**Background**

A prosthetics clinic fits people who have lost a leg below the knee. It needs a passive right transtibial prosthesis with a foot, for everyday walking, that can be built anew to each wearer's limb. The clinic builds 300 legs a year. Its workshop machines, prints, moulds, thermoforms, sews, casts plaster and lays up laminate by hand. Outside suppliers provide castings, forgings, pressed composites, heat treatment, coatings, textiles and fasteners.

**Goals**

- Carry a wearer of 100 kg: 1,200 N on heel or ball in a step, 150 N m at the ankle, 35 N m of twist about the leg, and once in a while a stumble of 500 N m.
- Cushion the heel and return energy at toe-off. The forefoot gives at least 12 degrees under 1,200 N.
- Let the prosthetist tilt foot and socket at least 6 degrees each way, and set toe-out freely, then lock both.
- Stay on in swing against 60 N without straps, and go on and off by hand.
- Weigh 1.6 kg without the liner.

**Constraints**

- Reference wearer: limb's end 300 mm above the floor; knee 97 mm wide, about 82 mm just above the condyles.
- Foot size 28 (280 mm), for flat soles and shoe heels up to 10 mm.
- Foot cover replaceable without losing the alignment.
- Couplings fit the adult 30 mm modular system: tube 30 mm outside; pyramid 16 mm across its top, faces at 15 degrees, on a dome of 25 mm radius; four M8 set screws at 15 N m.
- Sweat, rain and road salt; no power supply.
- Structural tests to ISO 10328, level P5.

---

**What a step asks of the leg**

I put x = 0 on the leg's axis and z = 0 on the floor. The ball of a size 28 foot lies about 140 mm ahead, so 1,200 N there gives 1,200 × 0.14 = 168 N m at the axis. That is above the brief's 150, so I size with 168. A stumble is 500 N m, which I take at each section that I check.

**Where the 300 mm of height goes**

1. *A tall spring, little tube.* Two pyramid joints and a short tube take 119 mm between dome centres. The limb's end lies 19.1 mm above the upper centre, and the foot module's top 12.5 mm above the lower one. That leaves 301.6 − 19.1 − 119 + 12.5 = 176 mm from the floor to the top of the foot module, and I give it all to the spring. The alternative is a low leaf that starts under the leg's axis, with more tube above it. Its active length is about 120 mm against 202, and at equal stress it would bend only about two thirds as far. The tall leaf should give 13 degrees, so the low one would give about 9 and miss the 12.

2. *Two glass leaves, joined only at the toe.* A rigid keel in foam cushions, but returns little. Here an upper leaf curves from the ankle to the toe, and a 229 mm sole leaf runs back under it to a free heel. Both are glass-fibre epoxy, bought cured, because they need pressed, void-free laminate.

**The upper leaf and its root**

3. *Thickness.* The leaf is 11 mm thick at its root and 4 at the toe. The ball's load acts 175 mm ahead of the root: 1,200 × 0.175 = 210 N m. Bending is 6 × 210,000 / (46.5 × 11²) = 224 MPa, and 533 in a stumble, against about 1,000.

4. *Bolts high, seat low.* An offset adapter carries the leaf on its rear face, which leans 9 degrees. Two M8 bolts sit side by side, 14 mm down. The seat follows the leaf's own curve at its lower end and stops 58 mm down, so the pair works over 44 mm: 210,000 / 44 = 4.8 kN. Shear between the plies is 1.5 × 4,800 / (45 × 11) = 15 MPa, with a local peak estimated at 17. The laminate bears about 25 for life and 60 once. A flat seat would have to stop at 46 mm, where the leaf begins to curve; over the 32 mm left, the peak would be 23 in a step and up to 66 in a stumble. A second pair of bolts in the span would cut the width to 29 mm and raise the 15 to 23 and the peak to 26, so no hole lies there. A 2.5 mm aluminium plate spreads the bolt heads' load.

5. *Adapter.* It is milled from 7075-T6, 60 long, 40 wide and 59.5 high. The lower edge of the seat is rounded at 3 mm so that it does not cut the leaf. A stumble bends the part behind the leaf's curve with an estimated 150 MPa, against a yield near 500.

**Heel and toe**

6. *Heel.* A natural-rubber bumper under the upper leaf stands 2.5 mm clear of the sole leaf and then gives an estimated 14 mm. The sole leaf so moves 16.5 mm, 133 mm behind the bond. With a modulus of about 38 GPa its stress is 1.5 × 38,000 × 4 × 16.5 / 133² = 213 MPa.

7. *Toe.* A 2 mm rubber pad bonds the leaves over the last 55 mm and lets them twist a little on uneven ground. A damper bar behind it quiets their closing. A 1 mm rubber cap protects the tips.

**Joints that are set once and locked**

8. *Pyramid joints.* Each receiver rides on its dome and is held by four set screws. At 7 degrees both ways at once the pyramid's corners reach 30.9 mm across, so reliefs of 31.4 mm clear them.

9. *Titanium and steel.* A tight screw pushes with up to 14 kN, and I estimate about 750 MPa at the edge of its tapped hole. Aluminium 7075 yields near 500. Receiver and clamp, which have these holes, are titanium Ti-6Al-4V, which yields near 830 MPa. It costs more than steel, in which the two would weigh 0.28 kg without their screws, and saves 0.28 × (1 − 4.4 / 7.7) = 0.12 kg. They are anodised against galling. A step adds about 70 MPa at the holes' edges, which makes 820, and a stumble about 70 × 500 / 150 = 233, which makes 983 and is above yield. Both heads therefore need more metal round the holes, and how much has to be worked out. The pyramids are stainless steel 420, tempered to a yield of 730 MPa.

10. *Tube.* It is one piece with the upper receiver, 30 mm outside with a 2 mm wall. Its section modulus is 1,155 mm³, so a step is 145 MPa and a stumble 433.

11. *Toe-out.* A slit sleeve with one M5 screw at 9 N m grips the tube with an estimated 53 N m, against 35.

12. *Foot pyramid.* One M10 screw of class 12.9, zinc-flake coated, holds it. Class 10.9 at 55 N m would pull with about 27 kN. Over the 19.5 mm to the adapter's front edge, about 530 N m would then tip the pyramid off, little more than a stumble. At 70 N m the screw pulls with 27 × 70 / 55 = 34 kN, and it takes about 660 N m. The base's rear edge begins to open at about a third of it.

**A socket for one limb**

13. *Lining and laminate.* A plaster model would serve as a form, but it must be cast and dried for every leg. I print a thin PETG wall from the limb's scan and lay carbon over it. Plastic alone, 2 mm thick, would see 168,000 / (π × 48² × 2) = 12 MPa across its layers at every step, too much for millions of them; it would need a much thicker wall. The 2 mm laminate, 1.6 in the braid's furrows, sees 500,000 / (π × 48² × 1.6) = 43 MPa in a stumble, against about 300. The plies round the anchor's ribs see more, an estimated 80.

14. *Anchor.* A bolted plate adds height and screws that can loosen. The upper pyramid is instead one piece with a ribbed cup that is laminated in, with glass between carbon and steel.

15. *Holding on.* Wings narrow enough to hold the leg would not let a 97 mm knee through. The way in stays 97 mm wide, and the wearer then pushes in a 15 mm rubber wedge, which leaves 82. Two 8.1 mm studs hold it: 60 N / 103 mm² = 0.6 MPa. A one-way valve lets air out.

**A cover that comes off its last**

16. The sole must be thick and the skin thin enough to peel off a last. I mould the polyurethane sole bed first and the 2 mm shell over it. A ledge snaps over the sole leaf's heel, and solid toes hold its tip. A knitted sock lies between leaf and rubber.

**Making, for 300 legs a year**

- Turned, then milled and tempered: both pyramids.
- Turned and milled from titanium bar: clamp, receiver. Tube and clamp bore are ground, then both pieces are anodised.
- Milled and anodised: adapter. Laser-cut: backing plate, toe pad, damper bar.
- Moulded: bumper, toe cap, wedge, cushion, sole bed, shell.
- Printed: the socket's inner wall, standing on its base.
- Bought: both leaves, sock, valve, label, putty, fibre, resin, screws and dowel.
- There are no motors, cables or hoses.

**Assembly and service**

1. Glue pad and damper to the sole leaf and bumper to the upper leaf; bond the leaves and fit the cap.
2. Dowel and screw the pyramid to the adapter, then bolt adapter, leaf and plate together in a jig that holds sole and pyramid square.
3. Pull on sock and shell, toe first.
4. Fit the clamp and its set screws, then the receiver and pinch screw.
5. Hold the upper pyramid in a jig, fill its cup with putty, set the inner wall on it and laminate over both. Fit valve, cushion, wedge and label.
6. Set the socket on the receiver, align it in walking trials and torque the set and pinch screws with thread locker.

**Check against the brief**

- Step loads for 100 kg: to be tested. The leaf's root sees 15 to 17 MPa of the 25 that it bears for life. The set screws' holes see an estimated 820 of 830, too close until the heads are thickened.
- Twist, 35 N m: to be tested; 53 estimated at the clamp. Its lug roots see an estimated 590 MPa of 830.
- Stumble, 500 N m: to be tested. In bending, leaf, tube and socket wall hold by calculation. The edges of the set screws' holes do not, with 983 MPa against 830, so receiver and clamp must change first. The peak shear in the leaf is an estimated 38 MPa of 60 with the 500 N m at its root, and 38 × 175 / 140 = 48 if they act at the leg's axis. The foot pyramid's single screw holds about 660 N m.
- Heel cushioning and energy return: to be tested; 14 mm of give estimated in the bumper.
- Forefoot, 12 degrees: to be tested; 13 estimated. On a flat seat the leaf would give 14, and the 12 mm that the curved end holds still cost 210,000 × 12 / (38,000 × 5,160) = 0.013 rad, or 0.7 degrees.
- Tilt, 6 degrees: met with flat soles, 7 at both joints; missed at the foot in a shoe with a 10 mm heel, where about 4 remain one way. Heeled shoes need a second adapter, its top face and the pyramid's bores tilted 3 degrees, lower at the back. That brings its rear edge 2 mm closer to the spring bolts, and the metal left above them has to be worked out. Toe-out: met, a full turn.
- Swing, 60 N, and fitting by hand: to be tested on wearers.
- Mass, 1.6 kg: missed. Socket 0.51, receiver and clamp 0.21, foot 0.73 and cover 0.29 make about 1.74 kg. Solid instead of foamed rubber in the cover is one cause. A foamed cover must save the 0.14 kg, nearly half of its 0.29, plus what the thicker heads add, and be tested for wear and crushing.
- Limb's end: met, 302 mm at the cushion's middle. Knee: met, 97 mm for the way in and 82 at the wedge.
- Foot size: met, 280 mm long. A 10 mm heel over the 177 mm from heel to ball tips the foot by about 3 degrees, which the lower joint or the second adapter takes up.
- Cover replaceable: to be tested. It comes off below the locked joints, so the alignment stays, but the force to work it over the heel is not known.
- Modular couplings: met. The tube is 30 mm outside; the pyramids are 16 mm across the top, with faces at 15 degrees on a dome of 25 mm radius; each joint has four M8 set screws for 15 N m.
- Salt and sweat: to be tested. Steel 420 pits sooner than 17-4PH, and titanium that touches it can hasten this; I passivate it and seal the threads.
- ISO 10328 P5: to be tested.

The model that follows has neither the second adapter nor the foamed cover nor the thicker heads. All three must be made before release.

design.py (build123d, millimetres) builds the pieces and their assembly, and ends with product, the parts list, where each made piece names the folder of its shop programs. Its other words: bodies: what moves as one, the first standing still; joins: how the copies of a body hold; joints: a tree, each at 0 in the pose drawn; after: joints that move first; holds_by: the pair that keeps a setting, or hand, or load; order: each copy with the way it comes from, and how far; show: about six seconds of the product at work; tube: a soft hose that may be pinched shut; flexes: a piece that bends as the hinge; bends: pressed aside as the other moves; in_place: wound, tied or threaded where it sits; carries: the load of its use; yearly: how many are made in a year; spec: the ratings, loads, sizes and flows of such a product; turn: leaves its place by turning; drives: what moves each axis. Part 1 of 2:

FILE: design.py
"""Right below-knee prosthesis: socket, 30 mm modular stack and a glass-laminate spring foot in its shell."""
import functools
from math import cos, pi, radians, sin, sqrt, tan

from build123d import *


BASE = (Align.CENTER, Align.CENTER, Align.MIN)
HANG = (Align.CENTER, Align.CENTER, Align.MAX)

# Pyramid joint of the adult modular system. Heights count from the centre of the dome
DOME_R = 25
DOME_FLAT = 22
PYRAMID_W = 16
PYRAMID_TOP = 33
PYRAMID_ANGLE = 15
PYRAMID_CORNER_D = 20
PYRAMID_ROOT_D = 14
PYRAMID_ROOT_R = 3.5
PYRAMID_RECESS_D = 5
TILT = 7
RIM = 16.5
THROAT_D, THROAT_TOP = 24, 27.5  # narrow at the set screws, so that each has a diameter of thread
POCKET_D, POCKET_Z = 27, 31  # and wide above them, where the tilted pyramid needs room
RELIEF_ACROSS, RELIEF_D, RELIEF_TOP = 31.4, 10.5, 32  # between the screws the pyramid's corners have room to tilt both ways, and to lift out past two screws
SET_SCREW_D, SET_SCREW_PITCH, SET_SCREW_CORE = 8, 1.25, 6.8
SET_SCREW_Z = 30  # 6 mm of metal lie between each tapped hole and the rim, and take the screws' hoop force
SET_SCREW_LENGTH, PROUD_SCREW = 14, 18
EDGE = 0.5

# Tube receiver: the 30 mm tube of the modular system
TUBE_D = 30
TUBE_WALL, TUBE_PLAY = 2, 0.04  # tube and clamp are ground, so that the sleeve has little play to close
RECEIVER_RIM_D, RECEIVER_HEAD_D, RECEIVER_FLATS = 38.5, 44, 39
RECEIVER_HEAD, RECEIVER_NECK = 32, 37.5
RECEIVER_POCKET, RECEIVER_END = 35, 82
TUBE_END_D, TUBE_END = 27, 12  # the tube's end, past the clamp's lug, bears little and is bored out
TOE_OUT = 15

# Tube clamp
CLAMP_RIM_D, CLAMP_HEAD_D, CLAMP_FLATS, SLEEVE_D = 39.5, 44, 38.5, 34
CLAMP_HEAD, CLAMP_NECK, CLAMP_TOP, CLAMP_HEAD_R = 32, 36, 67.5, 3
CLAMP_SHOULDER = 37
LUG_X, LUG_Z, LUG_TIP, LUG_H, LUG_W = 19.5, 56, 25.5, 14, 20
LUG_R, LUG_BLEND, LUG_ROOT_R = 5, 3.5, 3.5
SLIT_W, SLIT_END_R, SLIT_END_X, SLIT_END_Z = 1.5, 20, 33, 52
SLIT_HOLE_D, SLIT_HOLE_Z = 5, 41.5  # the slit ends in a round hole
PINCH_D, PINCH_PITCH, PINCH_LENGTH, PINCH_CLEAR = 5, 0.8, 20, 5.5
MARK_W, MARK_LENGTH, MARK_DEPTH = 1, 7, 0.3

# Foot pyramid, and what holds it on the adapter
FOOT_DOME_D, FOOT_DOME_BASE, FOOT_RIM_R = 40, 12.5, 3
SPIGOT_D, SPIGOT_LENGTH, SPIGOT_PLAY = 20, 9, 0.1
STUD_D, STUD_PITCH, STUD_LENGTH, STUD_CLEAR = 10, 1.5, 16, 11
STUD_THREAD, STUD_DRILLED = 12.5, 15  # the hole stays well under the pyramid's neck
DOWEL_D, DOWEL_LENGTH, DOWEL_X, DOWEL_IN_DOME = 4, 10, -14, 4
DOWEL_CLEAR, DOWEL_ROOM = 4.3, 5  # its hole in the dome: the spigot locates, the dowel only clocks

# Offset adapter, with its origin on the leg's axis in its top face
ADAPTER_Z = 176
ADAPTER_W, ADAPTER_NOSE_X, ADAPTER_BACK, ADAPTER_H = 40, 1, -39, 59.5
ADAPTER_LEAN = 9
ADAPTER_NOSE_H, ADAPTER_WAIST, ADAPTER_HEEL_X, ADAPTER_HEEL_R = 14.5, (-3, -25.5), -20, 3
ADAPTER_EDGE_R, ADAPTER_BACK_R, ADAPTER_BACK_OUT = 1.5, 3, 0.2  # the rounding beside the seat starts so far behind it
STUD_SEAT, STUD_SEAT_D = 15, 18
HOLLOW_X, HOLLOW_D, HOLLOW_TOP = -17, 12, 21

# Blade joint: places count down the adapter's rear face from its top edge.
# The bolts and the seat's lower edge, 44 mm apart, take the blade's moment; no hole lies between them, where the plies are sheared
BOLT_D, BOLT_PITCH, BOLT_LENGTH, BOLT_CLEAR = 8, 1.25, 30, 8.5
BOLT_DOWN, BOLT_HEAD_H, BOLT_KEY = 14, 5, 5
BOLT_SPACING = 22  # the bolts' friction holds 44 N m of side roll, against 20 in use
BOLT_CORE, BOLT_THREAD, BOLT_DRILLED = 6.8, 19, 22
BLADE_HOLE_D = 8.2  # close on the bolts, which locate the blade; their pitch may be 0.2 off
PLATE_T, PLATE_W, PLATE_TOP, PLATE_BOTTOM, PLATE_TOP_R, PLATE_CORNER_R = 2.5, 38, 4, 41, 10, 3

# Springs
BLADE_TOP, BLADE_SEAT, BLADE_T, BLADE_TOP_R = 2.5, 47, 11, 12
BLADE_FRONT_R, BLADE_BACK_R, BLADE_KNEE = 123, 127.5, 60
BLADE_WIDTHS = ((176, 43), (130, 46.5), (78, 49), (30, 52), (10, 54.5))  # height, width
BLADE_EDGE_R = 1.5
BLADE_TIP_T = 4
HEEL_X, HEEL_R, TOE_X, TOE_R = -37, 24, 140, 28  # centres and radii of the keel's round ends
SOLE_Z, SOLE_FLAT_X, HEEL_HEIGHT = 5.5, 94, 10
SOLE_T, SOLE_HEEL_T = 4, 5.5
PAD_T, PAD_X, PAD_INSET = 2, 112, 0.5
DAMPER_X, DAMPER_LENGTH, DAMPER_W = 99, 8, 50
WRAP_X, WRAP_T = 146, 1
BUMPER_BACK, BUMPER_FLARE, BUMPER_FRONT, BUMPER_W, BUMPER_R = -34, 2, -6, 32, 3
BUMPER_TIP, BUMPER_TAPER, BUMPER_TOP, BUMPER_GAP = 12, 4, 94, 2.5  # the sole spring closes the gap at heel strike

# Sock, inside. Rows: height at the back, at the front, back, front, half width at the back, at the front, corner radii
SOCK_T = 0.5
SOCK_FOOT = (  # tight round the keel
    (0, 0, -61.1, 169.2, 23.6, 29.5, 23.5, 28),
    (21, 16.5, -61.1, 169.2, 23.6, 29.5, 23.5, 28),
)
SOCK_ROWS = (
    (21.1, 16.7, -54, 143, 23.3, 28.6, 22, 10),
    (24, 21, -52.5, 104, 23.8, 28.6, 22, 10),
    (34, 33, -51, 66, 24, 28.5, 21, 9),
    (50, 50, -47, 42, 23, 28, 19, 11),
    (60, 63, -43, 33, 22, 28, 16, 16),
    (66, 67, -41, 6, 23.5, 27, 13, 7),
    (71, 75, -39, 0, 24, 26, 12, 6),
    (73, 80, -38, -10, 24, 25.5, 12, 2),
)

# Foot shell, size 28. Each rib is a row of guide points from the sole's edge up to the collar
SHELL_RIBS = (
    ((-51, 2, 0), (-63, 2, 1), (-72, 2, 10), (-73, 2, 22), (-70, 2, 34), (-64, 2, 46), (-61, 2, 57), (-61, 1, 67), (-62, 1)),  # back of the heel
    ((-47, -12, 0), (-57, -19, 1), (-65, -22, 10), (-66, -23, 22), (-63, -21, 34), (-58, -19, 46), (-55, -17, 57), (-55, -16, 67), (-55, -16)),  # heel, outer corner
    ((-29, -19, 0), (-33, -30, 1), (-37, -35, 10), (-38, -37, 23), (-37, -36, 34), (-36, -33, 46), (-35, -31, 57), (-33, -30, 67), (-33, -31)),  # heel, outer side
    ((-1, -17, 0), (-1, -27, 3), (-2, -34, 11), (-4, -36, 23), (-6, -37, 35), (-8, -36, 46), (-8, -34, 58), (-9, -33, 69), (-9, -33)),  # outer arch
    ((32, -20, 0), (32, -30, 3), (31, -36, 10), (29, -38, 21), (26, -38, 33), (22, -36, 45), (17, -33, 58), (13, -30, 71), (12, -29)),  # outer arch, front
    ((70, -33, 0), (70, -41, 1), (70, -45, 8), (67, -45, 18), (60, -43, 30), (50, -38, 43), (39, -31, 57), (29, -25, 72), (27, -24)),  # outer midfoot
    ((108, -40, 0), (109, -48, 1), (109, -51, 7), (106, -50, 17), (95, -45, 27), (77, -37, 39), (57, -28, 55), (41, -19, 72), (35, -18)),  # outer ball
    ((141, -38, 0), (144, -45, 1), (145, -47, 7), (141, -46, 15), (126, -42, 24), (100, -34, 34), (68, -23, 52), (48, -14, 72), (41, -13)),  # beside the little toe
    ((158, -28, 0), (165, -32, 1), (167, -33, 6), (163, -31, 19), (145, -30, 26), (115, -26, 33), (76, -15, 53), (52, -9, 73), (45, -8)),  # cleft of toes 5 and 4
    ((181, -13, 0), (188, -16, 1), (191, -16, 6), (187, -15, 19), (161, -16, 26), (124, -13, 36), (81, -8, 55), (55, -4, 74), (47, -4)),  # cleft of toes 4 and 3
    ((192, 2, 0), (199, 1, 1), (202, 0, 7), (199, 0, 21), (169, -1, 28), (128, -1, 37), (83, 1, 56), (56, 1, 75), (48, 1)),  # cleft of toes 3 and 2
    ((197, 15, 0), (204, 15, 1), (207, 14, 9), (203, 13, 24), (172, 13, 29), (129, 12, 37), (82, 9, 56), (57, 6, 74), (48, 6)),  # cleft of toes 2 and 1
    ((200, 28, 0), (209, 30, 2), (214, 30, 11), (211, 28, 27), (174, 26, 29), (128, 24, 36), (80, 17, 54), (55, 11, 74), (47, 11)),  # big toe
    ((188, 38, 0), (196, 43, 1), (200, 45, 10), (196, 42, 23), (165, 40, 24), (122, 35, 30), (77, 25, 49), (52, 17, 72), (45, 17)),  # beside the big toe
    ((139, 40, 0), (142, 48, 1), (142, 50, 9), (138, 49, 17), (124, 45, 23), (99, 41, 30), (67, 32, 48), (47, 23, 71), (40, 22)),  # inner ball
    ((86, 28, 0), (87, 39, 1), (87, 43, 9), (84, 45, 18), (77, 43, 28), (65, 41, 39), (49, 36, 53), (35, 29, 70), (30, 28)),  # inner arch, front
    ((30, 18, 0), (30, 31, 2), (29, 38, 10), (27, 40, 22), (24, 40, 34), (20, 39, 46), (16, 37, 58), (11, 36, 70), (9, 36)),  # inner arch
    ((-24, 21, 0), (-27, 32, 1), (-30, 37, 10), (-31, 38, 22), (-30, 37, 34), (-29, 35, 46), (-28, 34, 57), (-27, 34, 67), (-26, 34)),  # heel, inner side
    ((-47, 14, 0), (-57, 21, 1), (-65, 26, 10), (-66, 27, 22), (-63, 25, 34), (-58, 23, 46), (-54, 21, 57), (-54, 21, 67), (-55, 21)),  # heel, inner corner
)
COLLAR_Z, COLLAR_SLOPE, COLLAR_EDGE_R = 81, 5, 1.2
COLLAR_WALL = 4.8
SHELL_WALL, ANKLE_WALL, TOE_WALL = 2, 3, 4.8
SOLID_TOES_X, TOE_ROOF_X, TOE_MOUTH = 184, 150, 2  # the solid toes reach back over the keel's tip, and hold it under a roof with a flared mouth
LEDGE_T, LEDGE_OVER, LEDGE_RAMP = 3, 6, 30  # the ledge that snaps over the sole spring's heel and keeps the shell on
SEAM_LEVELS, SEAM_OUT = (1.8, 1.9), 0.4  # the seam round the sole's edge
TOE_RIBS = range(7, 12)
TOE_CLEFTS = {8: (3.6, 4.5), 9: (3.8, 4.6), 10: (3, 4.9), 11: (3.6, 4.9)}  # rib: depth, level at which it fades out
TOE_TIP_LEVEL, TOE_END_LEVEL = 1.5, 2.8
NAILS = ((7.6, 2.85, 8, 6), (8.52, 2.95, 9, 7), (9.52, 2.9, 9, 7.5), (10.5, 2.9, 10, 8), (11.8, 3.1, 20, 16))  # rib, level, length, width
NAIL_DEPTH = 0.8

# Sole bed: the shell's thick sole. Only a thin wall strips off the last, so the bed is moulded first and the shell over it
SEAT_GRIP, SEAT_RIM = 0.2, 1  # its seat squeezes the sock round the keel, and stands this far above the sole spring
ARCH_BACK, ARCH_FRONT, ARCH_RAMP = -8, 95, 12  # the keel bridges the arch between heel and ball
WEB_W, WEB_TOP = 20, 4.5  # a web joins them
SEAT_LIP = 5  # round the ball the seat's rim is a lip on a floor as thick as the web
CORE_D, CORE_PITCH, CORE_X = 11.5, 14.5, -27  # nine wells core out the heel, as in a shoe's

# Socket, with its origin in its base. Rows: height, back, front, half width, fullness of the back, of the front
SOCKET_ROWS = (
    (0, -28, 28, 28, 2, 2),
    (4, -32, 32, 32, 2, 2),
    (10, -34, 34, 34, 2, 2),
    (20, -35, 35, 35, 2, 2),
    (32, -37, 37, 37, 2, 2),
    (48, -41, 41, 41, 2, 2),
    (64, -49, 49, 45, 2.1, 2),
    (80, -52, 51, 48, 2.2, 2),
    (96, -53, 51, 49, 2.2, 2),
    (112, -51, 51, 50, 2.3, 2),
    (128, -48, 52, 50, 2.3, 1.9),
    (144, -46, 53, 50, 2.4, 1.9),
    (160, -45, 53, 50, 2.4, 1.9),
    (176, -48, 53, 51, 2.4, 1.9),
    (192, -54, 53, 52, 2.4, 1.9),
    (208, -53, 58, 52, 2.4, 2),
    (224, -52, 59, 51, 2.4, 2.1),
    (240, -52, 58, 49, 2.4, 2.2),
    (256, -51, 57, 47, 2.4, 2.2),
    (272, -50, 56, 46, 2.4, 2.2),
)
BRIM = (204, 204, 210, 223, 237, 248, 254, 255, 249, 231, 184, 180, 186)  # guide heights at even angles from the front to the back
BRIM_FROM_ROW = 10
KNEE_ROW = 15  # above the condyles the inner wing leans out as far as the outer one leans in, so the way in keeps the knee's width
LAMINATE_T, LAMINATE_END_T, END_ROW, TAPER_ROW = 2, 3.7, 4, 7.5  # the laminate thickens from TAPER_ROW down to END_ROW, where the limb's cup begins
SOCKET_WALL, SOCKET_FLOOR, SOCKET_SUNK = 1.2, 2.1, 1.5  # the inner wall, its floor, and how deep that lies in the anchor
SOCKET_CROWN = 0.25  # the inner wall's edge is crowned by one printed layer
BRAID_COLUMNS, BRAID_PITCH, BRAID_ZIGZAG, BRAID_DEPTH = 36, 6, 3, 0.4
CUSHION_T, CUSHION_LIP = 8, 3  # the pad under the limb's end
VALVE_ROW, VALVE_ANGLE, VALVE_SUNK = 5, 90, 0.8  # on the inner side, above the cushion
VALVE_D, VALVE_STEM, VALVE_HEAD_D, VALVE_HEAD_H, VALVE_BORE = 10, 3.5, 16, 5, 3
LABEL_Z, LABEL_H, LABEL_BACK, LABEL_FRONT, LABEL_T = 152, 31, -38, 43, 0.3

# Knee wedge: once the limb is in, the wearer pushes it down inside the inner wing until its studs spring into their holes. It hooks over the
# condyle and carries the leg in swing. A finger presses the studs back, and it is drawn out before the leg comes off
WEDGE_ANGLE, WEDGE_Z = 96, 232
WEDGE_ROWS = ((-4, 48, 36, -3), (3, 46, 31, -2), (8, 40, 23, -0.5), (12, 31, 14, 1), (14.3, 21, 7, 2), (15, 12, 3, 2))  # depth from the wall, length, height, rise
WEDGE_HOLE_D, WEDGE_GRIP, WEDGE_STUD, WEDGE_SPACING, WEDGE_LEAD = 8, 0.1, 3, 20, 1

# Socket pyramid: one piece with its lamination anchor, a cup with two ribs. The anchor's heights count from the socket's base
SOCKET_DOME_D, SOCKET_BASE = 37, 10.5
ANCHOR_D, ANCHOR_CORE_D, ANCHOR_BORE_D, ANCHOR_MOUTH_D = 54, 44, 41, 52  # the groove between its two ribs is 5 deep all round
ANCHOR_BASE, ANCHOR_GROOVE, ANCHOR_TOP, ANCHOR_FLOOR = 4, (7, 17), 21, 7
ANCHOR_EDGE = 0.8  # the ribs' edges are broken where the plies bend round them
NOTCH_D, NOTCH_DEPTH = 12, 4  # on the diagonals of the lower rib, away from the walking moment
ANCHOR_WELL_D, ANCHOR_WELL = 30, 5  # it lightens the dome
GLUE_LINE, BOND_LINE = 0.03, 0.1

# Places worked out from the sizes
LOWER_Z = ADAPTER_Z - FOOT_DOME_BASE
UPPER_Z = LOWER_Z + CLAMP_SHOULDER + RECEIVER_END
SOCKET_Z = UPPER_Z - SOCKET_BASE
WING_T = LAMINATE_T + BOND_LINE + SOCKET_WALL
PAD_Z = SOLE_Z + SOLE_T
BLADE_Z = PAD_Z + PAD_T
KEEL_TOP = BLADE_Z + BLADE_TIP_T
KEEL_BACK, KEEL_FRONT = HEEL_X - HEEL_R, TOE_X + TOE_R
SOLE_RISE = HEEL_HEIGHT + SOLE_HEEL_T - SOLE_T
LEDGE_X, LEDGE_Z, LEDGE_RUN = KEEL_BACK + LEDGE_OVER, PAD_Z + SOLE_RISE + SOCK_T, 3 * LEDGE_OVER
DOWN = Vector(sin(radians(ADAPTER_LEAN)), 0, -cos(radians(ADAPTER_LEAN)))
BACKWARD = Vector(DOWN.Z, 0, -DOWN.X)
SEAT = Plane((ADAPTER_BACK, 0, 0), x_dir=(0, -1, 0), z_dir=BACKWARD)  # the adapter's rear face; its y points up
BLADE_SEAT_PLANE = Plane((ADAPTER_BACK, 0, ADAPTER_Z), x_dir=SEAT.x_dir, z_dir=BACKWARD)
BOLT_PLACES = [(side * BOLT_SPACING / 2, -BOLT_DOWN) for side in (-1, 1)]
COLLAR = Plane((0, 0, COLLAR_Z), x_dir=(cos(radians(COLLAR_SLOPE)), 0, sin(radians(COLLAR_SLOPE))), z_dir=(-sin(radians(COLLAR_SLOPE)), 0, cos(radians(COLLAR_SLOPE))))
SCREW_TURNS = (0, 90, 180, 270)
INNER_SIDE = [(row[3] if k <= KNEE_ROW else 2 * SOCKET_ROWS[KNEE_ROW][3] - row[3],) for k, row in enumerate(SOCKET_ROWS)]


def on_dome(r):
    """Height of the dome, and of the seat that rides on it, at radius r."""
    return sqrt(DOME_R**2 - r**2)


def pyramid_half(z):
    return PYRAMID_W / 2 - (PYRAMID_TOP - z) * tan(radians(PYRAMID_ANGLE))


def set_screw_place(turn, length):
    """Outer end of a set screw whose tip bears squarely on the pyramid."""
    return Rot(0, 0, turn) * Pos(pyramid_half(SET_SCREW_Z), 0, SET_SCREW_Z) * Rot(0, 90 + PYRAMID_ANGLE, 0) * Pos(0, 0, length)


def drill_point(d):
    return d / 2 / tan(radians(59))


def blind_hole(d, depth, thread_d=0, thread=0):
    """A drilled hole along -z with its point, tapped to the given depth."""
    mouth = [(thread_d / 2, 0), (thread_d / 2, -thread), (d / 2, -thread)] if thread else [(d / 2, 0)]
    with BuildPart() as hole:
        with BuildSketch(Plane.XZ):
            Polygon((0, 0), (0, -depth - drill_point(d)), (d / 2, -depth), *mouth[::-1], align=None)
        revolve(axis=Axis.Z)
    return hole.part


def blend(rows, t, closed=False):
    """The row at t on the smooth curve that the guide rows pull along; an open curve ends in its first and last row."""
    k = int(t // 1) if closed else max(0, min(int(t), len(rows) - 2))
    f = t - k
    weights = ((1 - f) ** 3, 3 * f**3 - 6 * f**2 + 4, -3 * f**3 + 3 * f**2 + 3 * f + 1, f**3)
    if closed:
        near = [rows[(k + i) % len(rows)] for i in (-1, 0, 1, 2)]
    else:
        near = [[2 * a - b for a, b in zip(*rows[:2])], *rows, [2 * b - a for a, b in zip(*rows[-2:])]][k:k + 4]
    return [sum(w * v for w, v in zip(weights, column)) / 6 for column in zip(*near)]


def steps(start, end, count):
    return [start + (end - start) * k / count for k in range(count + 1)]


RING_ANGLES = steps(0, 360, 2 * BRAID_COLUMNS)


def oval(angle, a, b, fullness):
    """The point at that angle of an oval with half axes a and b; a fullness of 2 is an ellipse, more is squarer."""
    c, s = cos(radians(angle)), sin(radians(angle))
    r = (abs(c / a) ** fullness + abs(s / b) ** fullness) ** (-1 / fullness)
    return r * c, r * s


def ring(points, parameters):
    return Wire([Edge.make_spline([Vector(p) for p in points], periodic=True, parameters=parameters)])


# ---------------------------------------------------------------- metal stack

def pyramid_outline(dome_d):
    """Turned outline from the dome's rim to the axis: dome, neck and the cone that rounds the pyramid's corners."""
    flat_r, top_r = on_dome(DOME_FLAT), PYRAMID_CORNER_D / 2
    with BuildLine() as outline:
        RadiusArc((dome_d / 2, on_dome(dome_d / 2)), (flat_r, DOME_FLAT), -DOME_R)
        FilletPolyline((flat_r, DOME_FLAT), (PYRAMID_ROOT_D / 2, DOME_FLAT), (top_r, PYRAMID_TOP - EDGE), radius=PYRAMID_ROOT_R)
        Polyline((top_r, PYRAMID_TOP - EDGE), (top_r - EDGE, PYRAMID_TOP), (PYRAMID_RECESS_D / 2, PYRAMID_TOP), (0, PYRAMID_TOP - PYRAMID_RECESS_D / 2))
    return outline.line


def pyramid_flanks():
    """What is cut away to leave the four faces."""
    out, top = DOME_R, PYRAMID_TOP + 1
    with BuildPart() as flank:
        with BuildSketch(Plane.XZ):
            with BuildLine():
                FilletPolyline((pyramid_half(top), top), (pyramid_half(DOME_FLAT), DOME_FLAT), (out, DOME_FLAT), radius=PYRAMID_ROOT_R)
                Polyline((out, DOME_FLAT), (out, top), (pyramid_half(top), top))
            make_face()
        extrude(amount=out, both=True)
    return [Rot(0, 0, turn) * flank.part for turn in SCREW_TURNS]


def make_foot_pyramid():
    r, spigot_r, end = FOOT_DOME_D / 2, (SPIGOT_D - SPIGOT_PLAY) / 2, FOOT_DOME_BASE - SPIGOT_LENGTH
    with BuildPart() as pyramid:
        with BuildSketch(Plane.XZ) as side:
            with BuildLine():
                add(pyramid_outline(FOOT_DOME_D))
                Polyline((0, PYRAMID_TOP - PYRAMID_RECESS_D / 2), (0, end), (spigot_r - EDGE, end), (spigot_r, end + EDGE),
                         (spigot_r, FOOT_DOME_BASE), (r, FOOT_DOME_BASE), (r, on_dome(r)))
            make_face()
            fillet(side.vertices().group_by(Axis.X)[-1].sort_by(Axis.Y)[-1], FOOT_RIM_R)
        revolve(axis=Axis.Z)
        for flank in pyramid_flanks():
            add(flank, mode=Mode.SUBTRACT)
        with Locations(Location((0, 0, end), (180, 0, 0))):
            add(blind_hole(STUD_D - STUD_PITCH, STUD_DRILLED, STUD_D, STUD_THREAD), mode=Mode.SUBTRACT)
        with Locations(Location((DOWEL_X, 0, FOOT_DOME_BASE), (180, 0, 0))):
            add(blind_hole(DOWEL_CLEAR, DOWEL_ROOM), mode=Mode.SUBTRACT)
    return pyramid.part


def anchor_outline():
    """The anchor's turned outside as (radius, height), from the dome's rim to the cup's mouth; the laminate is tied in between its ribs."""
    r, rib_r, core_r = SOCKET_DOME_D / 2, ANCHOR_D / 2, ANCHOR_CORE_D / 2
    (low, high), edge_r = ANCHOR_GROOVE, rib_r - ANCHOR_EDGE
    lower_rib = [(edge_r, ANCHOR_BASE), (rib_r, ANCHOR_BASE + ANCHOR_EDGE), (rib_r, low - ANCHOR_EDGE), (edge_r, low)]
    upper_rib = [(edge_r, high), (rib_r, high + ANCHOR_EDGE), (rib_r, ANCHOR_TOP), (ANCHOR_MOUTH_D / 2, ANCHOR_TOP)]
    return [(r, SOCKET_BASE - on_dome(r)), (r, ANCHOR_BASE), *lower_rib, (core_r, low), (core_r, high), *upper_rib]


def anchor_inside():
    """Its turned inside, from the recess in its mouth, which seats and centres the socket's cup, to the axis."""
    bore_r, well_r, seat = ANCHOR_BORE_D / 2, ANCHOR_WELL_D / 2, ANCHOR_TOP - SOCKET_SUNK
    return [(cup_r(seat), seat), (bore_r, seat), (bore_r, ANCHOR_FLOOR), (well_r, ANCHOR_FLOOR), (well_r, -ANCHOR_WELL), (0, -ANCHOR_WELL)]


def anchor_notches():
    """What is cut from the lower rib to key the anchor against twist."""
    with BuildPart() as notches:
        with PolarLocations(ANCHOR_D / 2 - NOTCH_DEPTH + NOTCH_D / 2, 4, start_angle=45):
            Cylinder(NOTCH_D / 2, ANCHOR_GROOVE[0] + 1, align=BASE)
    return notches.part


def make_socket_pyramid():
    with BuildPart() as pyramid:
        with BuildSketch(Plane.XZ):
            with BuildLine():
                add(pyramid_outline(SOCKET_DOME_D))
                Polyline(*[(r, SOCKET_BASE - z) for r, z in anchor_outline() + anchor_inside()], (0, PYRAMID_TOP - PYRAMID_RECESS_D / 2))
            make_face()
        revolve(axis=Axis.Z)
        for flank in pyramid_flanks():
            add(flank, mode=Mode.SUBTRACT)
        with Locations(Location((0, 0, SOCKET_BASE), (180, 0, 0))):
            add(anchor_notches(), mode=Mode.SUBTRACT)
    return pyramid.part


def receiver_cuts(flats, top):
    """Four flats on a receiver's head, four reliefs inside them, and the four tapped holes between them."""
    with BuildPart() as cuts:
        with PolarLocations(flats / 2, 4, start_angle=45):
            Box(DOME_R / 4, DOME_R * 1.1, top, align=(Align.MIN, Align.CENTER, Align.MIN))
        with PolarLocations((RELIEF_ACROSS - RELIEF_D) / 2, 4, start_angle=45):
            Cylinder(RELIEF_D / 2, RELIEF_TOP, align=BASE)
        with Locations(*[set_screw_place(turn, 0) for turn in SCREW_TURNS]):
            Cylinder(SET_SCREW_D / 2, DOME_R, align=BASE)
    return cuts.part


def seat_outline(rim_d, pocket_end):
    """A receiver's turned inside: rim, hollow seat, throat and pocket."""
    throat_r, pocket_r = THROAT_D / 2, POCKET_D / 2
    with BuildLine() as outline:
        Line((rim_d / 2, RIM), (on_dome(RIM), RIM))
        RadiusArc((on_dome(RIM), RIM), (throat_r, on_dome(throat_r)), -DOME_R)
        Polyline((throat_r, on_dome(throat_r)), (throat_r, THROAT_TOP), (pocket_r, POCKET_Z), (pocket_r, pocket_end))
    return outline.line


def make_tube_receiver():
    r, bore_r = (TUBE_D - TUBE_PLAY) / 2, TUBE_D / 2 - TUBE_WALL
    with BuildPart() as receiver:
        with BuildSketch(Plane.XZ):
            with BuildLine():
                add(seat_outline(RECEIVER_RIM_D, RECEIVER_POCKET))
                Polyline((POCKET_D / 2, RECEIVER_POCKET), (bore_r, RECEIVER_POCKET), (bore_r, RECEIVER_END - 2 * TUBE_END),
                         (TUBE_END_D / 2, RECEIVER_END - TUBE_END), (TUBE_END_D / 2, RECEIVER_END), (r - EDGE, RECEIVER_END),
                         (r, RECEIVER_END - EDGE), (r, RECEIVER_NECK), (RECEIVER_HEAD_D / 2, RECEIVER_HEAD), (RECEIVER_RIM_D / 2, RIM))
            make_face()
        revolve(axis=Axis.Z)
        add(receiver_cuts(RECEIVER_FLATS, RECEIVER_NECK), mode=Mode.SUBTRACT)
    return receiver.part


def lug_outline():
    """The sleeve and its lug, seen along the tube."""
    with BuildSketch() as outline:
        Circle(SLEEVE_D / 2)
        Rectangle(2 * SLEEVE_D, LUG_W, align=(Align.MIN, Align.CENTER))
        fillet(outline.vertices().filter_by(lambda v: 0 < v.X < SLEEVE_D), LUG_BLEND)
    return outline.sketch


def clamp_head_outline():
    """The turned outside of the clamp's head: its rounded shoulder, and the cone down to the rim."""
    with BuildLine() as outline:
        FilletPolyline((SLEEVE_D / 2, CLAMP_NECK), (CLAMP_HEAD_D / 2, CLAMP_HEAD), (CLAMP_RIM_D / 2, RIM), radius=CLAMP_HEAD_R)
    return outline.line


def make_tube_clamp():
    r, bore_r, top, bottom = SLEEVE_D / 2, TUBE_D / 2, LUG_Z + LUG_H / 2, LUG_Z - LUG_H / 2
    with BuildPart() as lug:
        with BuildSketch(Plane.XZ) as collar:  # its roots spread the screw's pull over the sleeve
            Polygon((r - EDGE, CLAMP_NECK), (r, CLAMP_NECK), (r, bottom), (2 * r, bottom), (2 * r, top), (r, top), (r, CLAMP_TOP - EDGE), (r - EDGE, CLAMP_TOP - EDGE), align=None)
            fillet(collar.vertices().filter_by(lambda v: abs(v.X - r) < 0.01 and abs(v.Y - LUG_Z) < LUG_H / 2 + 0.01), LUG_ROOT_R)
        revolve(axis=Axis.Z)
        with BuildSketch(Plane.XZ):  # nose
            with Locations((LUG_TIP - LUG_R, LUG_Z)):
                Rectangle(LUG_TIP, 2 * LUG_H, align=(Align.MIN, Align.CENTER))
            with Locations((LUG_TIP, LUG_Z)):
                RectangleRounded(LUG_TIP, LUG_H, LUG_R, align=(Align.MAX, Align.CENTER), mode=Mode.SUBTRACT)
        extrude(amount=r, both=True, mode=Mode.SUBTRACT)
        extrude(lug_outline(), CLAMP_TOP, mode=Mode.INTERSECT)
    with BuildPart() as clamp:
        with BuildSketch(Plane.XZ):
            with BuildLine():
                add(seat_outline(CLAMP_RIM_D, CLAMP_SHOULDER))
                Polyline((POCKET_D / 2, CLAMP_SHOULDER), (bore_r, CLAMP_SHOULDER), (bore_r, CLAMP_TOP - EDGE), (bore_r + EDGE, CLAMP_TOP),
                         (r - EDGE, CLAMP_TOP), (r, CLAMP_TOP - EDGE), (r, CLAMP_NECK))
                add(clamp_head_outline())
            make_face()
        revolve(axis=Axis.Z)
        add(lug.part)
        add(receiver_cuts(CLAMP_FLATS, CLAMP_NECK), mode=Mode.SUBTRACT)
        with BuildSketch(Plane.XZ):  # slit
            SlotCenterPoint((SLIT_END_X, CLAMP_TOP), (SLIT_END_X, SLIT_END_Z), 2 * SLIT_END_R)
        extrude(amount=SLIT_W / 2, both=True, mode=Mode.SUBTRACT)
        with Locations(Location((0, 0, SLIT_HOLE_Z), (0, 90, 0))):
            Cylinder(SLIT_HOLE_D / 2, SLEEVE_D, align=BASE, mode=Mode.SUBTRACT)
        with Locations(Location((LUG_X, 0, LUG_Z), (-90, 0, 0))):  # clearance in the inner lug, thread in the outer
            Cylinder(PINCH_CLEAR / 2, LUG_W, align=BASE, mode=Mode.SUBTRACT)
            Cylinder(PINCH_D / 2, LUG_W, align=HANG, mode=Mode.SUBTRACT)
        with BuildSketch(Plane.XZ.offset(r - MARK_DEPTH)):  # index mark for the toe-out
            SlotCenterPoint((0, CLAMP_TOP), (0, CLAMP_TOP - MARK_LENGTH), MARK_W)
        extrude(amount=1, mode=Mode.SUBTRACT)
    return clamp.part


# ---------------------------------------------------------------- foot module

def adapter_side():
    """The adapter's outline from the side; under the straight seat its rear follows the upper spring's curve."""
    nose = ADAPTER_NOSE_X + ADAPTER_W / 2
    foot, lean = SEAT.origin + DOWN * BLADE_SEAT, radians(ADAPTER_LEAN)
    end = sin(lean) + (ADAPTER_H + foot.Z) / BLADE_FRONT_R
    corner = (foot.X + BLADE_FRONT_R * (cos(lean) - sqrt(1 - end**2)), -ADAPTER_H)
    with BuildSketch() as side:
        with BuildLine():
            Polyline((nose + 1, -ADAPTER_NOSE_H), (nose + 1, 0), (ADAPTER_BACK, 0), (foot.X, foot.Z))
            RadiusArc((foot.X, foot.Z), corner, -BLADE_FRONT_R)
            Line(corner, (ADAPTER_HEEL_X, -ADAPTER_H))
            ThreePointArc((ADAPTER_HEEL_X, -ADAPTER_H), ADAPTER_WAIST, (nose + 1, -ADAPTER_NOSE_H))
        make_face()
        fillet(side.vertices().group_by(Axis.Y)[0], ADAPTER_HEEL_R)
    return side.sketch


def make_offset_adapter():
    with BuildPart() as adapter:
        with BuildSketch():
            with Locations((ADAPTER_NOSE_X, 0)):
                Circle(ADAPTER_W / 2)
                Rectangle(2 * ADAPTER_W, ADAPTER_W, align=(Align.MAX, Align.CENTER))
        extrude(amount=-ADAPTER_H - 1)
        fillet(adapter.edges().group_by(Axis.Z)[-1], ADAPTER_EDGE_R)
        extrude(Plane.XZ * adapter_side(), ADAPTER_W, both=True, mode=Mode.INTERSECT)
        with BuildSketch(Plane(SEAT.origin + BACKWARD * ADAPTER_BACK_OUT, x_dir=BACKWARD, z_dir=DOWN)):  # rounded edges beside the seat
            RectangleRounded(2 * ADAPTER_W, ADAPTER_W, ADAPTER_BACK_R, align=(Align.MAX, Align.CENTER))
        extrude(amount=2 * ADAPTER_H, both=True, mode=Mode.INTERSECT)
        Cylinder(SPIGOT_D / 2, SPIGOT_LENGTH + EDGE, align=HANG, mode=Mode.SUBTRACT)
        Cone(SPIGOT_D / 2, SPIGOT_D / 2 + EDGE, EDGE, align=HANG, mode=Mode.SUBTRACT)
        Cylinder(STUD_CLEAR / 2, ADAPTER_H, align=HANG, mode=Mode.SUBTRACT)
        with Locations((0, 0, -STUD_SEAT)):
            Cylinder(STUD_SEAT_D / 2, ADAPTER_H, align=HANG, mode=Mode.SUBTRACT)
        with Locations((HOLLOW_X, 0, -HOLLOW_TOP)):
            Cylinder(HOLLOW_D / 2, ADAPTER_H, align=HANG, mode=Mode.SUBTRACT)
        with Locations((DOWEL_X, 0, 0)):
            add(blind_hole(DOWEL_D, DOWEL_LENGTH - DOWEL_IN_DOME + EDGE), mode=Mode.SUBTRACT)
        with Locations(SEAT), Locations(*BOLT_PLACES):
            add(blind_hole(BOLT_CORE, BOLT_DRILLED, BOLT_D, BOLT_THREAD), mode=Mode.SUBTRACT)
    return adapter.part


def plate_outline():
    with BuildSketch() as outline:
        with Locations((0, -PLATE_TOP)):
            Rectangle(PLATE_W, PLATE_BOTTOM - PLATE_TOP, align=(Align.CENTER, Align.MAX))
        fillet(outline.vertices().group_by(Axis.Y)[-1], PLATE_TOP_R)
        fillet(outline.vertices().group_by(Axis.Y)[0], PLATE_CORNER_R)
    return outline.sketch


def make_backing_plate():
    with BuildPart() as plate:
        extrude(plate_outline(), PLATE_T)
        with Locations(*BOLT_PLACES):
            Hole(BOLT_CLEAR / 2)
    return plate.part


def blade_face(behind, radius, end_z, past):
    """One face of the upper spring from the side: the straight seat, two arcs and the flat toe; it runs on by past at both ends."""
    lean, knee = radians(ADAPTER_LEAN), radians(BLADE_KNEE)
    top, foot = (BLADE_SEAT_PLANE.origin + BACKWARD * behind + DOWN * down for down in (BLADE_TOP - past, BLADE_SEAT))
    bend = (foot.X + radius * (cos(lean) - cos(knee)), foot.Z - radius * (sin(knee) - sin(lean)))
    toe_radius = (bend[1] - end_z) / (1 - sin(knee))
    flat = (bend[0] + toe_radius * cos(knee), end_z)
    with BuildLine() as face:
        Line((top.X, top.Z), (foot.X, foot.Z))
        RadiusArc((foot.X, foot.Z), bend, -radius)
        RadiusArc(bend, flat, -toe_radius)
        Line(flat, (KEEL_FRONT + past, end_z))
    return Wire(face.edges())


def behind_blade(reach):
    """All that lies behind and under the upper spring."""
    back = blade_face(BLADE_T, BLADE_BACK_R, BLADE_Z, reach)
    with BuildPart() as room:
        with BuildSketch(Plane.XZ):
            with BuildLine():
                add(back)
                top, toe = back @ 0, back @ 1
                Polyline(toe, (toe.X, -reach), (top.X - reach, -reach), (top.X - reach, top.Y), top)
            make_face()
        extrude(amount=reach, both=True)
    return room.part


def blade_blank():
    """The upper spring without its holes."""
    front, back = blade_face(0, BLADE_FRONT_R, KEEL_TOP, 1), blade_face(BLADE_T, BLADE_BACK_R, BLADE_Z, 1)
    with BuildPart() as blade:
        with BuildSketch(Plane.XZ):
            with BuildLine():
                add([front, back])
                Line(front @ 0, back @ 0)
                Line(front @ 1, back @ 1)
            make_face()
        extrude(amount=TOE_R + 1, both=True)
        with BuildSketch(Plane.YZ):  # it widens toward the toe
            with BuildLine():
                edge = Spline(*[(width / 2, z) for z, width in BLADE_WIDTHS])
                mirror(edge, Plane.YZ)
                for end in (edge @ 0, edge @ 1):
                    Line(end, (-end.X, end.Y))
            make_face()
        extrude(amount=2 * KEEL_FRONT, both=True, mode=Mode.INTERSECT)
        middles = [(edge, edge @ 0.5) for edge in blade.edges()]
        fillet([edge for edge, p in middles if abs(p.Y) > BLADE_T and front.distance_to((p.X, p.Z, 0)) < 0.01], BLADE_EDGE_R)  # the front's long edges
        with BuildSketch(BLADE_SEAT_PLANE) as top:  # rounded top
            with Locations((0, -BLADE_TOP)):
                Rectangle(2 * ADAPTER_W, 2 * BLADE_TOP_R)
                Rectangle(BLADE_WIDTHS[0][1] + 2, 2 * ADAPTER_W, align=(Align.CENTER, Align.MAX), mode=Mode.SUBTRACT)
            fillet(top.vertices().filter_by(lambda v: abs(v.Y + BLADE_TOP) < 0.01), BLADE_TOP_R)
        extrude(amount=2 * BLADE_T, both=True, mode=Mode.SUBTRACT)
        with BuildSketch():  # round toe
            with Locations((TOE_X, 0)):
                Rectangle(2 * TOE_R, 4 * TOE_R, align=(Align.MIN, Align.CENTER))
                Circle(TOE_R, mode=Mode.SUBTRACT)
        extrude(amount=2 * KEEL_TOP, mode=Mode.SUBTRACT)
    return blade.part


def make_upper_spring():
    with BuildPart() as spring:
        add(blade_blank())
        with BuildSketch(BLADE_SEAT_PLANE):
            with Locations(*BOLT_PLACES):
                Circle(BLADE_HOLE_D / 2)
        extrude(amount=2 * BLADE_T, both=True, mode=Mode.SUBTRACT)
    return spring.part


def keel_plan(grow=0):
    """Outline of the sole spring from above."""
    lean = (TOE_R - HEEL_R) / (TOE_X - HEEL_X)
    (a, b), (c, d) = ((x - (r + grow) * lean, (r + grow) * sqrt(1 - lean**2)) for x, r in ((HEEL_X, HEEL_R), (TOE_X, TOE_R)))
    with BuildSketch() as plan:
        with BuildLine():
            ThreePointArc((a, b), (KEEL_BACK - grow, 0), (a, -b))
            Line((a, -b), (c, -d))
            ThreePointArc((c, -d), (KEEL_FRONT + grow, 0), (c, d))
            Line((c, d), (a, b))
        make_face()
    return plan.sketch


def rocker_z(x, flat_z, rise):
    """Height at x of a face that is flat under the forefoot and rises in an arc to the heel."""
    radius = ((SOLE_FLAT_X - KEEL_BACK) ** 2 + rise**2) / (2 * rise)
    return flat_z + radius - sqrt(radius**2 - max(SOLE_FLAT_X - x, 0) ** 2)


def sole_top(x):
    return rocker_z(x, PAD_Z, SOLE_RISE)


def under_rocker(flat_z, rise=HEEL_HEIGHT, toe_step=0, reach=40):
    """All that lies under such a face; it steps down by toe_step where the toe wrap lies."""
    back, front = KEEL_BACK - reach, KEEL_FRONT + reach
    heel, middle = ((x, rocker_z(x, flat_z, rise)) for x in (back, HEEL_X))
    step = [(WRAP_X - 4 * toe_step, flat_z), (WRAP_X - toe_step, flat_z - toe_step)] if toe_step else []
    with BuildPart() as under:
        with BuildSketch(Plane.XZ):
            with BuildLine():
                ThreePointArc(heel, middle, (SOLE_FLAT_X, flat_z))
                Polyline((SOLE_FLAT_X, flat_z), *step, (front, flat_z - toe_step), (front, -reach), (back, -reach), heel)
            make_face()
        extrude(amount=TOE_R + reach, both=True)
    return under.part


def make_sole_spring():
    with BuildPart() as spring:
        extrude(keel_plan(), 3 * HEEL_HEIGHT, dir=(0, 0, 1))
        add(under_rocker(PAD_Z, SOLE_RISE), mode=Mode.INTERSECT)
        add(under_rocker(SOLE_Z), mode=Mode.SUBTRACT)
    return spring.part


def pad_outline():
    with BuildSketch() as outline:
        add(keel_plan(-PAD_INSET))
        split(bisect_by=Plane.YZ.offset(PAD_X))
        fillet(outline.vertices().group_by(Axis.X)[0], PAD_T)
    return outline.sketch


def make_toe_pad():
    with BuildPart() as pad:
        extrude(pad_outline(), PAD_T)
    return pad.part


def damper_outline():
    with BuildSketch() as outline:
        RectangleRounded(DAMPER_LENGTH, DAMPER_W, PAD_T)
    return outline.sketch


def make_damper_bar():
    with BuildPart() as bar:
        extrude(damper_outline(), PAD_T)
    return bar.part


def wrap_body(wall):
    """The springs' tips, grown by wall."""
    with BuildPart() as tips:
        with BuildSketch(Plane.XY.offset(SOLE_Z - wall)), Locations((TOE_X, 0)):
            Circle(TOE_R + wall)
        extrude(amount=KEEL_TOP - SOLE_Z + 2 * wall)
        if wall:
            fillet(tips.edges().filter_by(GeomType.CIRCLE), wall)
        split(bisect_by=Plane.YZ.offset(WRAP_X))
    return tips.part


def make_toe_wrap():
    with BuildPart() as wrap:
        add(wrap_body(WRAP_T))
        add(wrap_body(0), mode=Mode.SUBTRACT)
    return wrap.part


def make_heel_bumper():
    rear = BUMPER_BACK - BUMPER_FLARE
    middle = (rear + BUMPER_FRONT) / 2
    tip = [(x, sole_top(x) + BUMPER_GAP) for x in (middle - BUMPER_TIP / 2, middle + BUMPER_TIP / 2)]
    heel, toe = (rear, tip[0][1] + BUMPER_TAPER), (BUMPER_FRONT, tip[1][1] + BUMPER_TAPER)
    with BuildPart() as bumper:
        with BuildSketch(Plane.XZ) as side:
            with BuildLine():
                Polyline(heel, *tip, toe, (BUMPER_FRONT, BUMPER_TOP), (BUMPER_BACK, BUMPER_TOP))
                TangentArc((BUMPER_BACK, BUMPER_TOP), heel, tangent=(0, -1))
            make_face()
            fillet(side.vertices().sort_by(Axis.Y)[:4], BUMPER_R)
        extrude(amount=BUMPER_W / 2, both=True)
        fillet([e for e in bumper.edges() if abs(e.center().Y) > 1 and e.center().Z < BUMPER_TOP - 1], BUMPER_R / 2)
        add(behind_blade(BUMPER_TOP), mode=Mode.INTERSECT)
    return bumper.part


# ---------------------------------------------------------------- sock and shell

def sock_section(row, grow):
    z_back, z_front, back, front, w_back, w_front, r_back, r_front = row
    slope = Vector(front - back, 0, z_front - z_back)
    plane = Plane((back, 0, z_back + grow), x_dir=slope, z_dir=slope.cross(Vector(0, 1, 0)))
    corners = [(-grow, -w_back - grow), (slope.length + grow, -w_front - grow), (slope.length + grow, w_front + grow), (-grow, w_back + grow)]
    with BuildLine() as section:
        FilletPolyline(*corners, radius=[r + grow for r in (r_back, r_front, r_front, r_back)], close=True)
    return plane * Wire(section.edges())


def sock_body(grow, past):
    foot = [sock_section(row, grow) for row in SOCK_FOOT]
    leg = [sock_section(blend(SOCK_ROWS, t), grow) for t in steps(0, len(SOCK_ROWS) - 1 + past, 28)]
    return Solid(Shell([Face(foot[0]), *Shell.make_loft([*foot, leg[0]], ruled=True).faces(), *Shell.make_loft(leg).faces(), Face(leg[-1])])).fix()


def make_sock():
    with BuildPart() as room:
        add(sock_body(0, 0.3))
        add(under_rocker(SOLE_Z, toe_step=WRAP_T), mode=Mode.SUBTRACT)
    with BuildPart() as sock:
        add(sock_body(SOCK_T, 0))
        add(under_rocker(SOLE_Z - SOCK_T, toe_step=WRAP_T), mode=Mode.SUBTRACT)
        add(room.part, mode=Mode.SUBTRACT)
    return sock.part


SHELL_GUIDES = [[*rib, (x, y, COLLAR_Z + x * tan(radians(COLLAR_SLOPE)))] for *rib, (x, y) in SHELL_RIBS]
SHELL_TOP = len(SHELL_RIBS[0]) - 1


def ease(t):
    t = min(max(t, 0), 1)
    return t * t * (3 - 2 * t)


@functools.cache
def shell_level(level):
    return [blend(rib, level) for rib in SHELL_GUIDES]


def shell_frame(rib, level):
    """The plane that touches the smooth shell there; its x points along the rib, toward the collar."""
    at = lambda u, v: Vector(blend(shell_level(v), u, closed=True))
    around, up = at(rib + 0.01, level) - at(rib - 0.01, level), at(rib, level + 0.01) - at(rib, level - 0.01)
    return at(rib, level), up.normalized(), around.cross(up).normalized()


def shell_point(rib, level, sunk=0):
    """A point of the shell's skin with the clefts between the toes, or one so far under it."""
    point, _, outward = shell_frame(rib, level)
    for cleft, (depth, root) in TOE_CLEFTS.items():
        along = ease(level - TOE_TIP_LEVEL) * ease((root - level) / (root - TOE_END_LEVEL))
        sunk += depth * along * max(1 - 2 * abs(rib - cleft), 0) ** 2
    return point - outward * sunk


@functools.cache
def shell_outside():
    ribs = [rib + k / count for rib in range(len(SHELL_RIBS)) for count in [8 if rib in TOE_RIBS else 3] for k in range(count)]
    around = lambda level, sunk=0: ring([shell_point(rib, level, sunk) for rib in ribs], [*ribs, len(SHELL_RIBS)])
    sole, upper = [around(level) for level in steps(0, SEAM_LEVELS[0], 7)], [around(level) for level in steps(SEAM_LEVELS[1], SHELL_TOP, 24)]
    seam = Shell.make_loft([sole[-1], around(sum(SEAM_LEVELS) / 2, -SEAM_OUT), upper[0]], ruled=True)
    with BuildPart() as outside:
        add(Solid(Shell([Face(sole[0]), *Shell.make_loft(sole).faces(), *seam.faces(), *Shell.make_loft(upper).faces(), Face(upper[-1])])).fix())
        for rib, level, length, width in NAILS:
            add(nail(rib, level, length, width), mode=Mode.SUBTRACT)
    return outside.part


def nail(rib, level, length, width):
    """The shallow bed of a toenail; its floor follows the toe."""
    _, along, outward = shell_frame(rib, level)
    middle = shell_point(rib, level)
    ribs = 0.07 * width / (shell_point(rib + 0.05, level) - shell_point(rib - 0.05, level)).length
    levels = 0.075 * length / (shell_point(rib, level + 0.05) - shell_point(rib, level - 0.05)).length
    floor = Face.make_surface_from_array_of_points(
        [[shell_point(u, v, NAIL_DEPTH) for v in steps(level - 1.2 * levels, level + levels, 8)] for u in steps(rib - ribs, rib + ribs, 8)], tol=0.02)
    with BuildPart() as bed:
        with BuildSketch(Plane(middle, x_dir=along, z_dir=outward)):
            Ellipse(length / 2, width / 2)
        extrude(amount=length, both=True)
        add(Solid.extrude(floor, outward * 3), mode=Mode.INTERSECT)
    return bed.part


def inner_guide(rib, level):
    """A guide point of the shell's inside: the wall is even, but thicker under the toes' clefts and at the collar."""
    wall = {SHELL_TOP: COLLAR_WALL, SHELL_TOP - 1: ANKLE_WALL}.get(level, TOE_WALL if rib in TOE_RIBS and 2 <= level <= 4 else SHELL_WALL)
    x, y, z = Vector(SHELL_GUIDES[rib][level]) - shell_frame(rib, level)[2] * wall
    return x, y, {0: SHELL_WALL, SHELL_TOP: COLLAR_Z + 1 + x * tan(radians(COLLAR_SLOPE))}.get(level, z)


@functools.cache
def shell_inside():
    guides = [[inner_guide(rib, level) for level in range(SHELL_TOP + 1)] for rib in range(len(SHELL_RIBS))]
    ribs = steps(0, len(guides), 3 * len(guides))
    return Solid.make_loft([ring([blend([blend(guide, level) for guide in guides], rib, closed=True) for rib in ribs[:-1]], ribs) for level in steps(0, SHELL_TOP, 32)])


def keel_seat():
    """The room in which the bed grips the keel in its sock."""
    plan = Face(sock_section(SOCK_FOOT[0], SOCK_T - SEAT_GRIP))
    with BuildPart() as seat:
        extrude(plan, LEDGE_Z + LEDGE_T, dir=(0, 0, 1))
        add(under_rocker(SOLE_Z - SOCK_T, toe_step=WRAP_T), mode=Mode.SUBTRACT)
    return seat.part

def bed_relief():
    """All that lies under the sole bed's top: the rim and seat at heel and ball, and the web between them."""
    back, front, under = LEDGE_X - 2 * LEDGE_RUN, SOLID_TOES_X + LEDGE_RUN, -2 * HEEL_HEIGHT
    rim = lambda x: (x, sole_top(x) + SEAT_RIM)
    with BuildPart() as relief:
        with BuildSketch(Plane.XZ):
            Polygon((back, under), (front, under), rim(front), rim(ARCH_FRONT), (ARCH_FRONT - ARCH_RAMP, 0), (ARCH_BACK + ARCH_RAMP, 0), rim(ARCH_BACK),
                    (LEDGE_X, LEDGE_Z), (back, LEDGE_Z), align=None)
        extrude(amount=3 * TOE_R, both=True)
        with Locations((ARCH_BACK, 0, 0)):
            Box(ARCH_FRONT - ARCH_BACK, WEB_W, WEB_TOP, align=(Align.MIN, Align.CENTER, Align.MIN))
        with BuildSketch(Plane.XY.offset(WEB_TOP)):  # beside the lip
            with Locations((ARCH_FRONT - ARCH_RAMP, 0)):
                Rectangle(front, 8 * TOE_R, align=(Align.MIN, Align.CENTER))
            add(Face(sock_section(SOCK_FOOT[0], SOCK_T + SEAT_LIP)).moved(Pos(0, 0, -SOCK_T - SEAT_LIP)), mode=Mode.SUBTRACT)
        with BuildSketch(Plane.XY.offset(WEB_TOP)):  # wells
            with Locations((CORE_X, 0)), GridLocations(CORE_PITCH, CORE_PITCH, 3, 3):
                Circle(CORE_D / 2)
        extrude(amount=LEDGE_Z, mode=Mode.SUBTRACT)
        add(keel_seat(), mode=Mode.SUBTRACT)
    return relief.part


def make_sole_bed():
    with BuildPart() as bed:
        add(bed_relief())
        split(bisect_by=Plane.YZ.offset(SOLID_TOES_X), keep=Keep.BOTTOM)
        add(shell_inside(), mode=Mode.INTERSECT)
    return bed.part


def make_foot_shell():
    roof, front = KEEL_TOP + WRAP_T + SOCK_T, SOLID_TOES_X + 2 * TOE_R
    back, top = LEDGE_X - LEDGE_RUN, LEDGE_Z + LEDGE_T
    with BuildPart() as room:
        add(shell_inside())
        with BuildSketch(Plane.XZ):  # toes
            Polygon((SOLID_TOES_X, 0), (front, 0), (front, COLLAR_Z), (TOE_ROOF_X, COLLAR_Z), (TOE_ROOF_X, roof + TOE_MOUTH), (TOE_ROOF_X + 2 * TOE_MOUTH, roof), (SOLID_TOES_X, roof), align=None)
        with BuildSketch(Plane.XZ):  # the heel's ledge, and a ramp above it
            Polygon((back, LEDGE_Z), (LEDGE_X, LEDGE_Z), (LEDGE_X, top), (back, top + LEDGE_RUN / tan(radians(LEDGE_RAMP))), align=None)
        extrude(amount=2 * TOE_R, both=True, mode=Mode.SUBTRACT)
    with BuildPart() as shell:
        add(shell_outside())
        add(room.part, mode=Mode.SUBTRACT)
        fillet(shell.faces().filter_by(COLLAR).edges(), COLLAR_EDGE_R)
    return shell.part


# ---------------------------------------------------------------- socket

def socket_point(angle, row, inset=0):
    """A point of the socket's outside, or one so far inside it; the angle counts from the front."""
    z, back, front, half, n_back, n_front = blend(SOCKET_ROWS, row)
    reach, fullness = (front, n_front) if cos(radians(angle)) >= 0 else (-back, n_back)
    if sin(radians(angle)) > 0:
        half = blend(INNER_SIDE, row)[0]
    return Vector(*oval(angle, reach - inset, half - inset, fullness), z)


def socket_row(z):
    """Where that height lies among the rows."""
    row = 0
    for _ in range(60):
        row += (z - blend(SOCKET_ROWS, row)[0]) / 16
    return row


@functools.cache
def brim_row(angle):
    guides = [(z,) for z in (*BRIM, *BRIM[-2:0:-1])]
    return socket_row(blend(guides, angle / 360 * len(guides), closed=True)[0] - LAMINATE_T / 2)


def bent_row(angle, row):
    """From BRIM_FROM_ROW up the socket's rings bend more and more, and one row further they have the brim's line."""
    return row if row <= BRIM_FROM_ROW else BRIM_FROM_ROW + (row - BRIM_FROM_ROW) * (brim_row(angle) - BRIM_FROM_ROW)


def laminate_t(row):
    return LAMINATE_T + (LAMINATE_END_T - LAMINATE_T) * ease((TAPER_ROW - row) / (TAPER_ROW - END_ROW))


def socket_ring(row, inset=0, lift=0):
    return ring([socket_point(angle, bent_row(angle, row), inset) + Vector(0, 0, lift) for angle in RING_ANGLES[:-1]], RING_ANGLES)


def cup_r(z, inset=0):
    """Radius of the laminate's conical inside between the anchor's mouth and END_ROW, or of a cone so far inside it."""
    top = socket_point(0, END_ROW, LAMINATE_END_T)
    return ANCHOR_MOUTH_D / 2 + (top.X - ANCHOR_MOUTH_D / 2) * (z - ANCHOR_TOP) / (top.Z - ANCHOR_TOP) - inset


def cup_ring(z, inset=0):
    r = cup_r(z, inset)
    return ring([(*oval(angle, r, r, 2), z) for angle in RING_ANGLES[:-1]], RING_ANGLES)


def cup_skin(z, inset):
    """The laminate's inside, or a skin so far inside it: the floor at z, the cone, and the wall up to the brim."""
    rows = (*steps(END_ROW, BRIM_FROM_ROW, 12), *steps(BRIM_FROM_ROW, BRIM_FROM_ROW + 1, 12)[1:])
    floor, wall = cup_ring(z, inset), [socket_ring(row, laminate_t(row) + inset) for row in rows]
    return [Face(floor), *Shell.make_loft([floor, wall[0]]).faces(), *Shell.make_loft(wall).faces()]


def round_brim(inset, wall, crown):
    return Shell.make_loft([socket_ring(BRIM_FROM_ROW + 1, inset + wall / 2 * (1 - cos(a)), crown * sin(a)) for a in steps(0, pi, 6)]).faces()


def braid_ring(row, step, depth):
    """A ridge of the braid, or a furrow of that depth; it zigzags up and down by step, in rows, and flattens where the rings crowd under the brim."""
    points = []
    for k, angle in enumerate(RING_ANGLES[:-1]):
        at = lambda turn, rise, inset=0: socket_point(angle + turn, bent_row(angle + turn, row + rise), inset)
        gap = (at(0, step / 2) - at(0, -step / 2)).cross((at(2, 0) - at(-2, 0)).normalized()).length
        points.append(at(0, step * (k % 2 - 0.5), depth * min(gap / BRAID_ZIGZAG, 1) ** 2))
    return Wire.make_polygon(points)


def braid_end(row):
    """The smooth ring at that row, in as many arcs as a ridge has strokes."""
    edge = socket_ring(row).edge()
    cuts = [0, *(edge.param_at_point(socket_point(angle, bent_row(angle, row))) for angle in RING_ANGLES[1:-1]), 1]
    return Wire([edge.trim(a, b) for a, b in zip(cuts, cuts[1:])])


def braid_skin():
    """The laminate's outside: a smooth base, and herringbone ridges from there to the brim."""
    start, middle = socket_point(0, 1).Z, socket_point(0, BRIM_FROM_ROW).Z
    rows = [socket_row(z) for z in steps(start, middle, 2 * round((middle - start) / BRAID_PITCH))]
    rows += steps(BRIM_FROM_ROW, BRIM_FROM_ROW + 1, 2 * round((max(BRIM) - middle) / BRAID_PITCH))[1:]
    rings = [braid_ring(row, min(row - below, above - row) * 2 * BRAID_ZIGZAG / BRAID_PITCH, BRAID_DEPTH * (k % 2))
             for k, (below, row, above) in enumerate(zip(rows, rows[1:], rows[2:]))]
    base = [socket_ring(row) for row in steps(0, 1, 4)]
    return [Face(base[0]), *Shell.make_loft(base).faces(), *Shell.make_loft([braid_end(1), *rings, braid_end(rows[-1])], ruled=True).faces()]


def wall_plane(angle, row, sunk):
    """A plane along the socket's wall, so far under its outside; its y points up the wall and its z out of the socket."""
    around = socket_point(angle + 1, row) - socket_point(angle - 1, row)
    outward = around.cross(socket_point(angle, row + 0.05) - socket_point(angle, row - 0.05)).normalized()
    return Plane(socket_point(angle, row) - outward * sunk, x_dir=around, z_dir=outward)


def valve_plane():
    return wall_plane(VALVE_ANGLE, VALVE_ROW, VALVE_SUNK)


def wedge_plane():
    return wall_plane(WEDGE_ANGLE, socket_row(WEDGE_Z), WING_T)


def wedge_holes():
    """Two holes through the inner wing."""
    with BuildPart() as holes:
        with Locations(wedge_plane()), GridLocations(WEDGE_SPACING, 0, 2, 1):
            Cylinder(WEDGE_HOLE_D / 2, 4 * WING_T)
    return holes.part


def make_socket():
    """The smooth inner wall, which has the limb's shape and is the form for the laminate."""
    base = ANCHOR_TOP - SOCKET_SUNK
    with BuildPart() as socket:
        add(Solid(Shell([*cup_skin(base, BOND_LINE), *round_brim(LAMINATE_T + BOND_LINE, SOCKET_WALL, SOCKET_CROWN), *cup_skin(base + SOCKET_FLOOR, BOND_LINE + SOCKET_WALL)])).fix())
        with Locations(valve_plane()):
            Cylinder(VALVE_D / 2 + BOND_LINE, 4 * VALVE_STEM, mode=Mode.SUBTRACT)
        add(wedge_holes(), mode=Mode.SUBTRACT)
    return socket.part
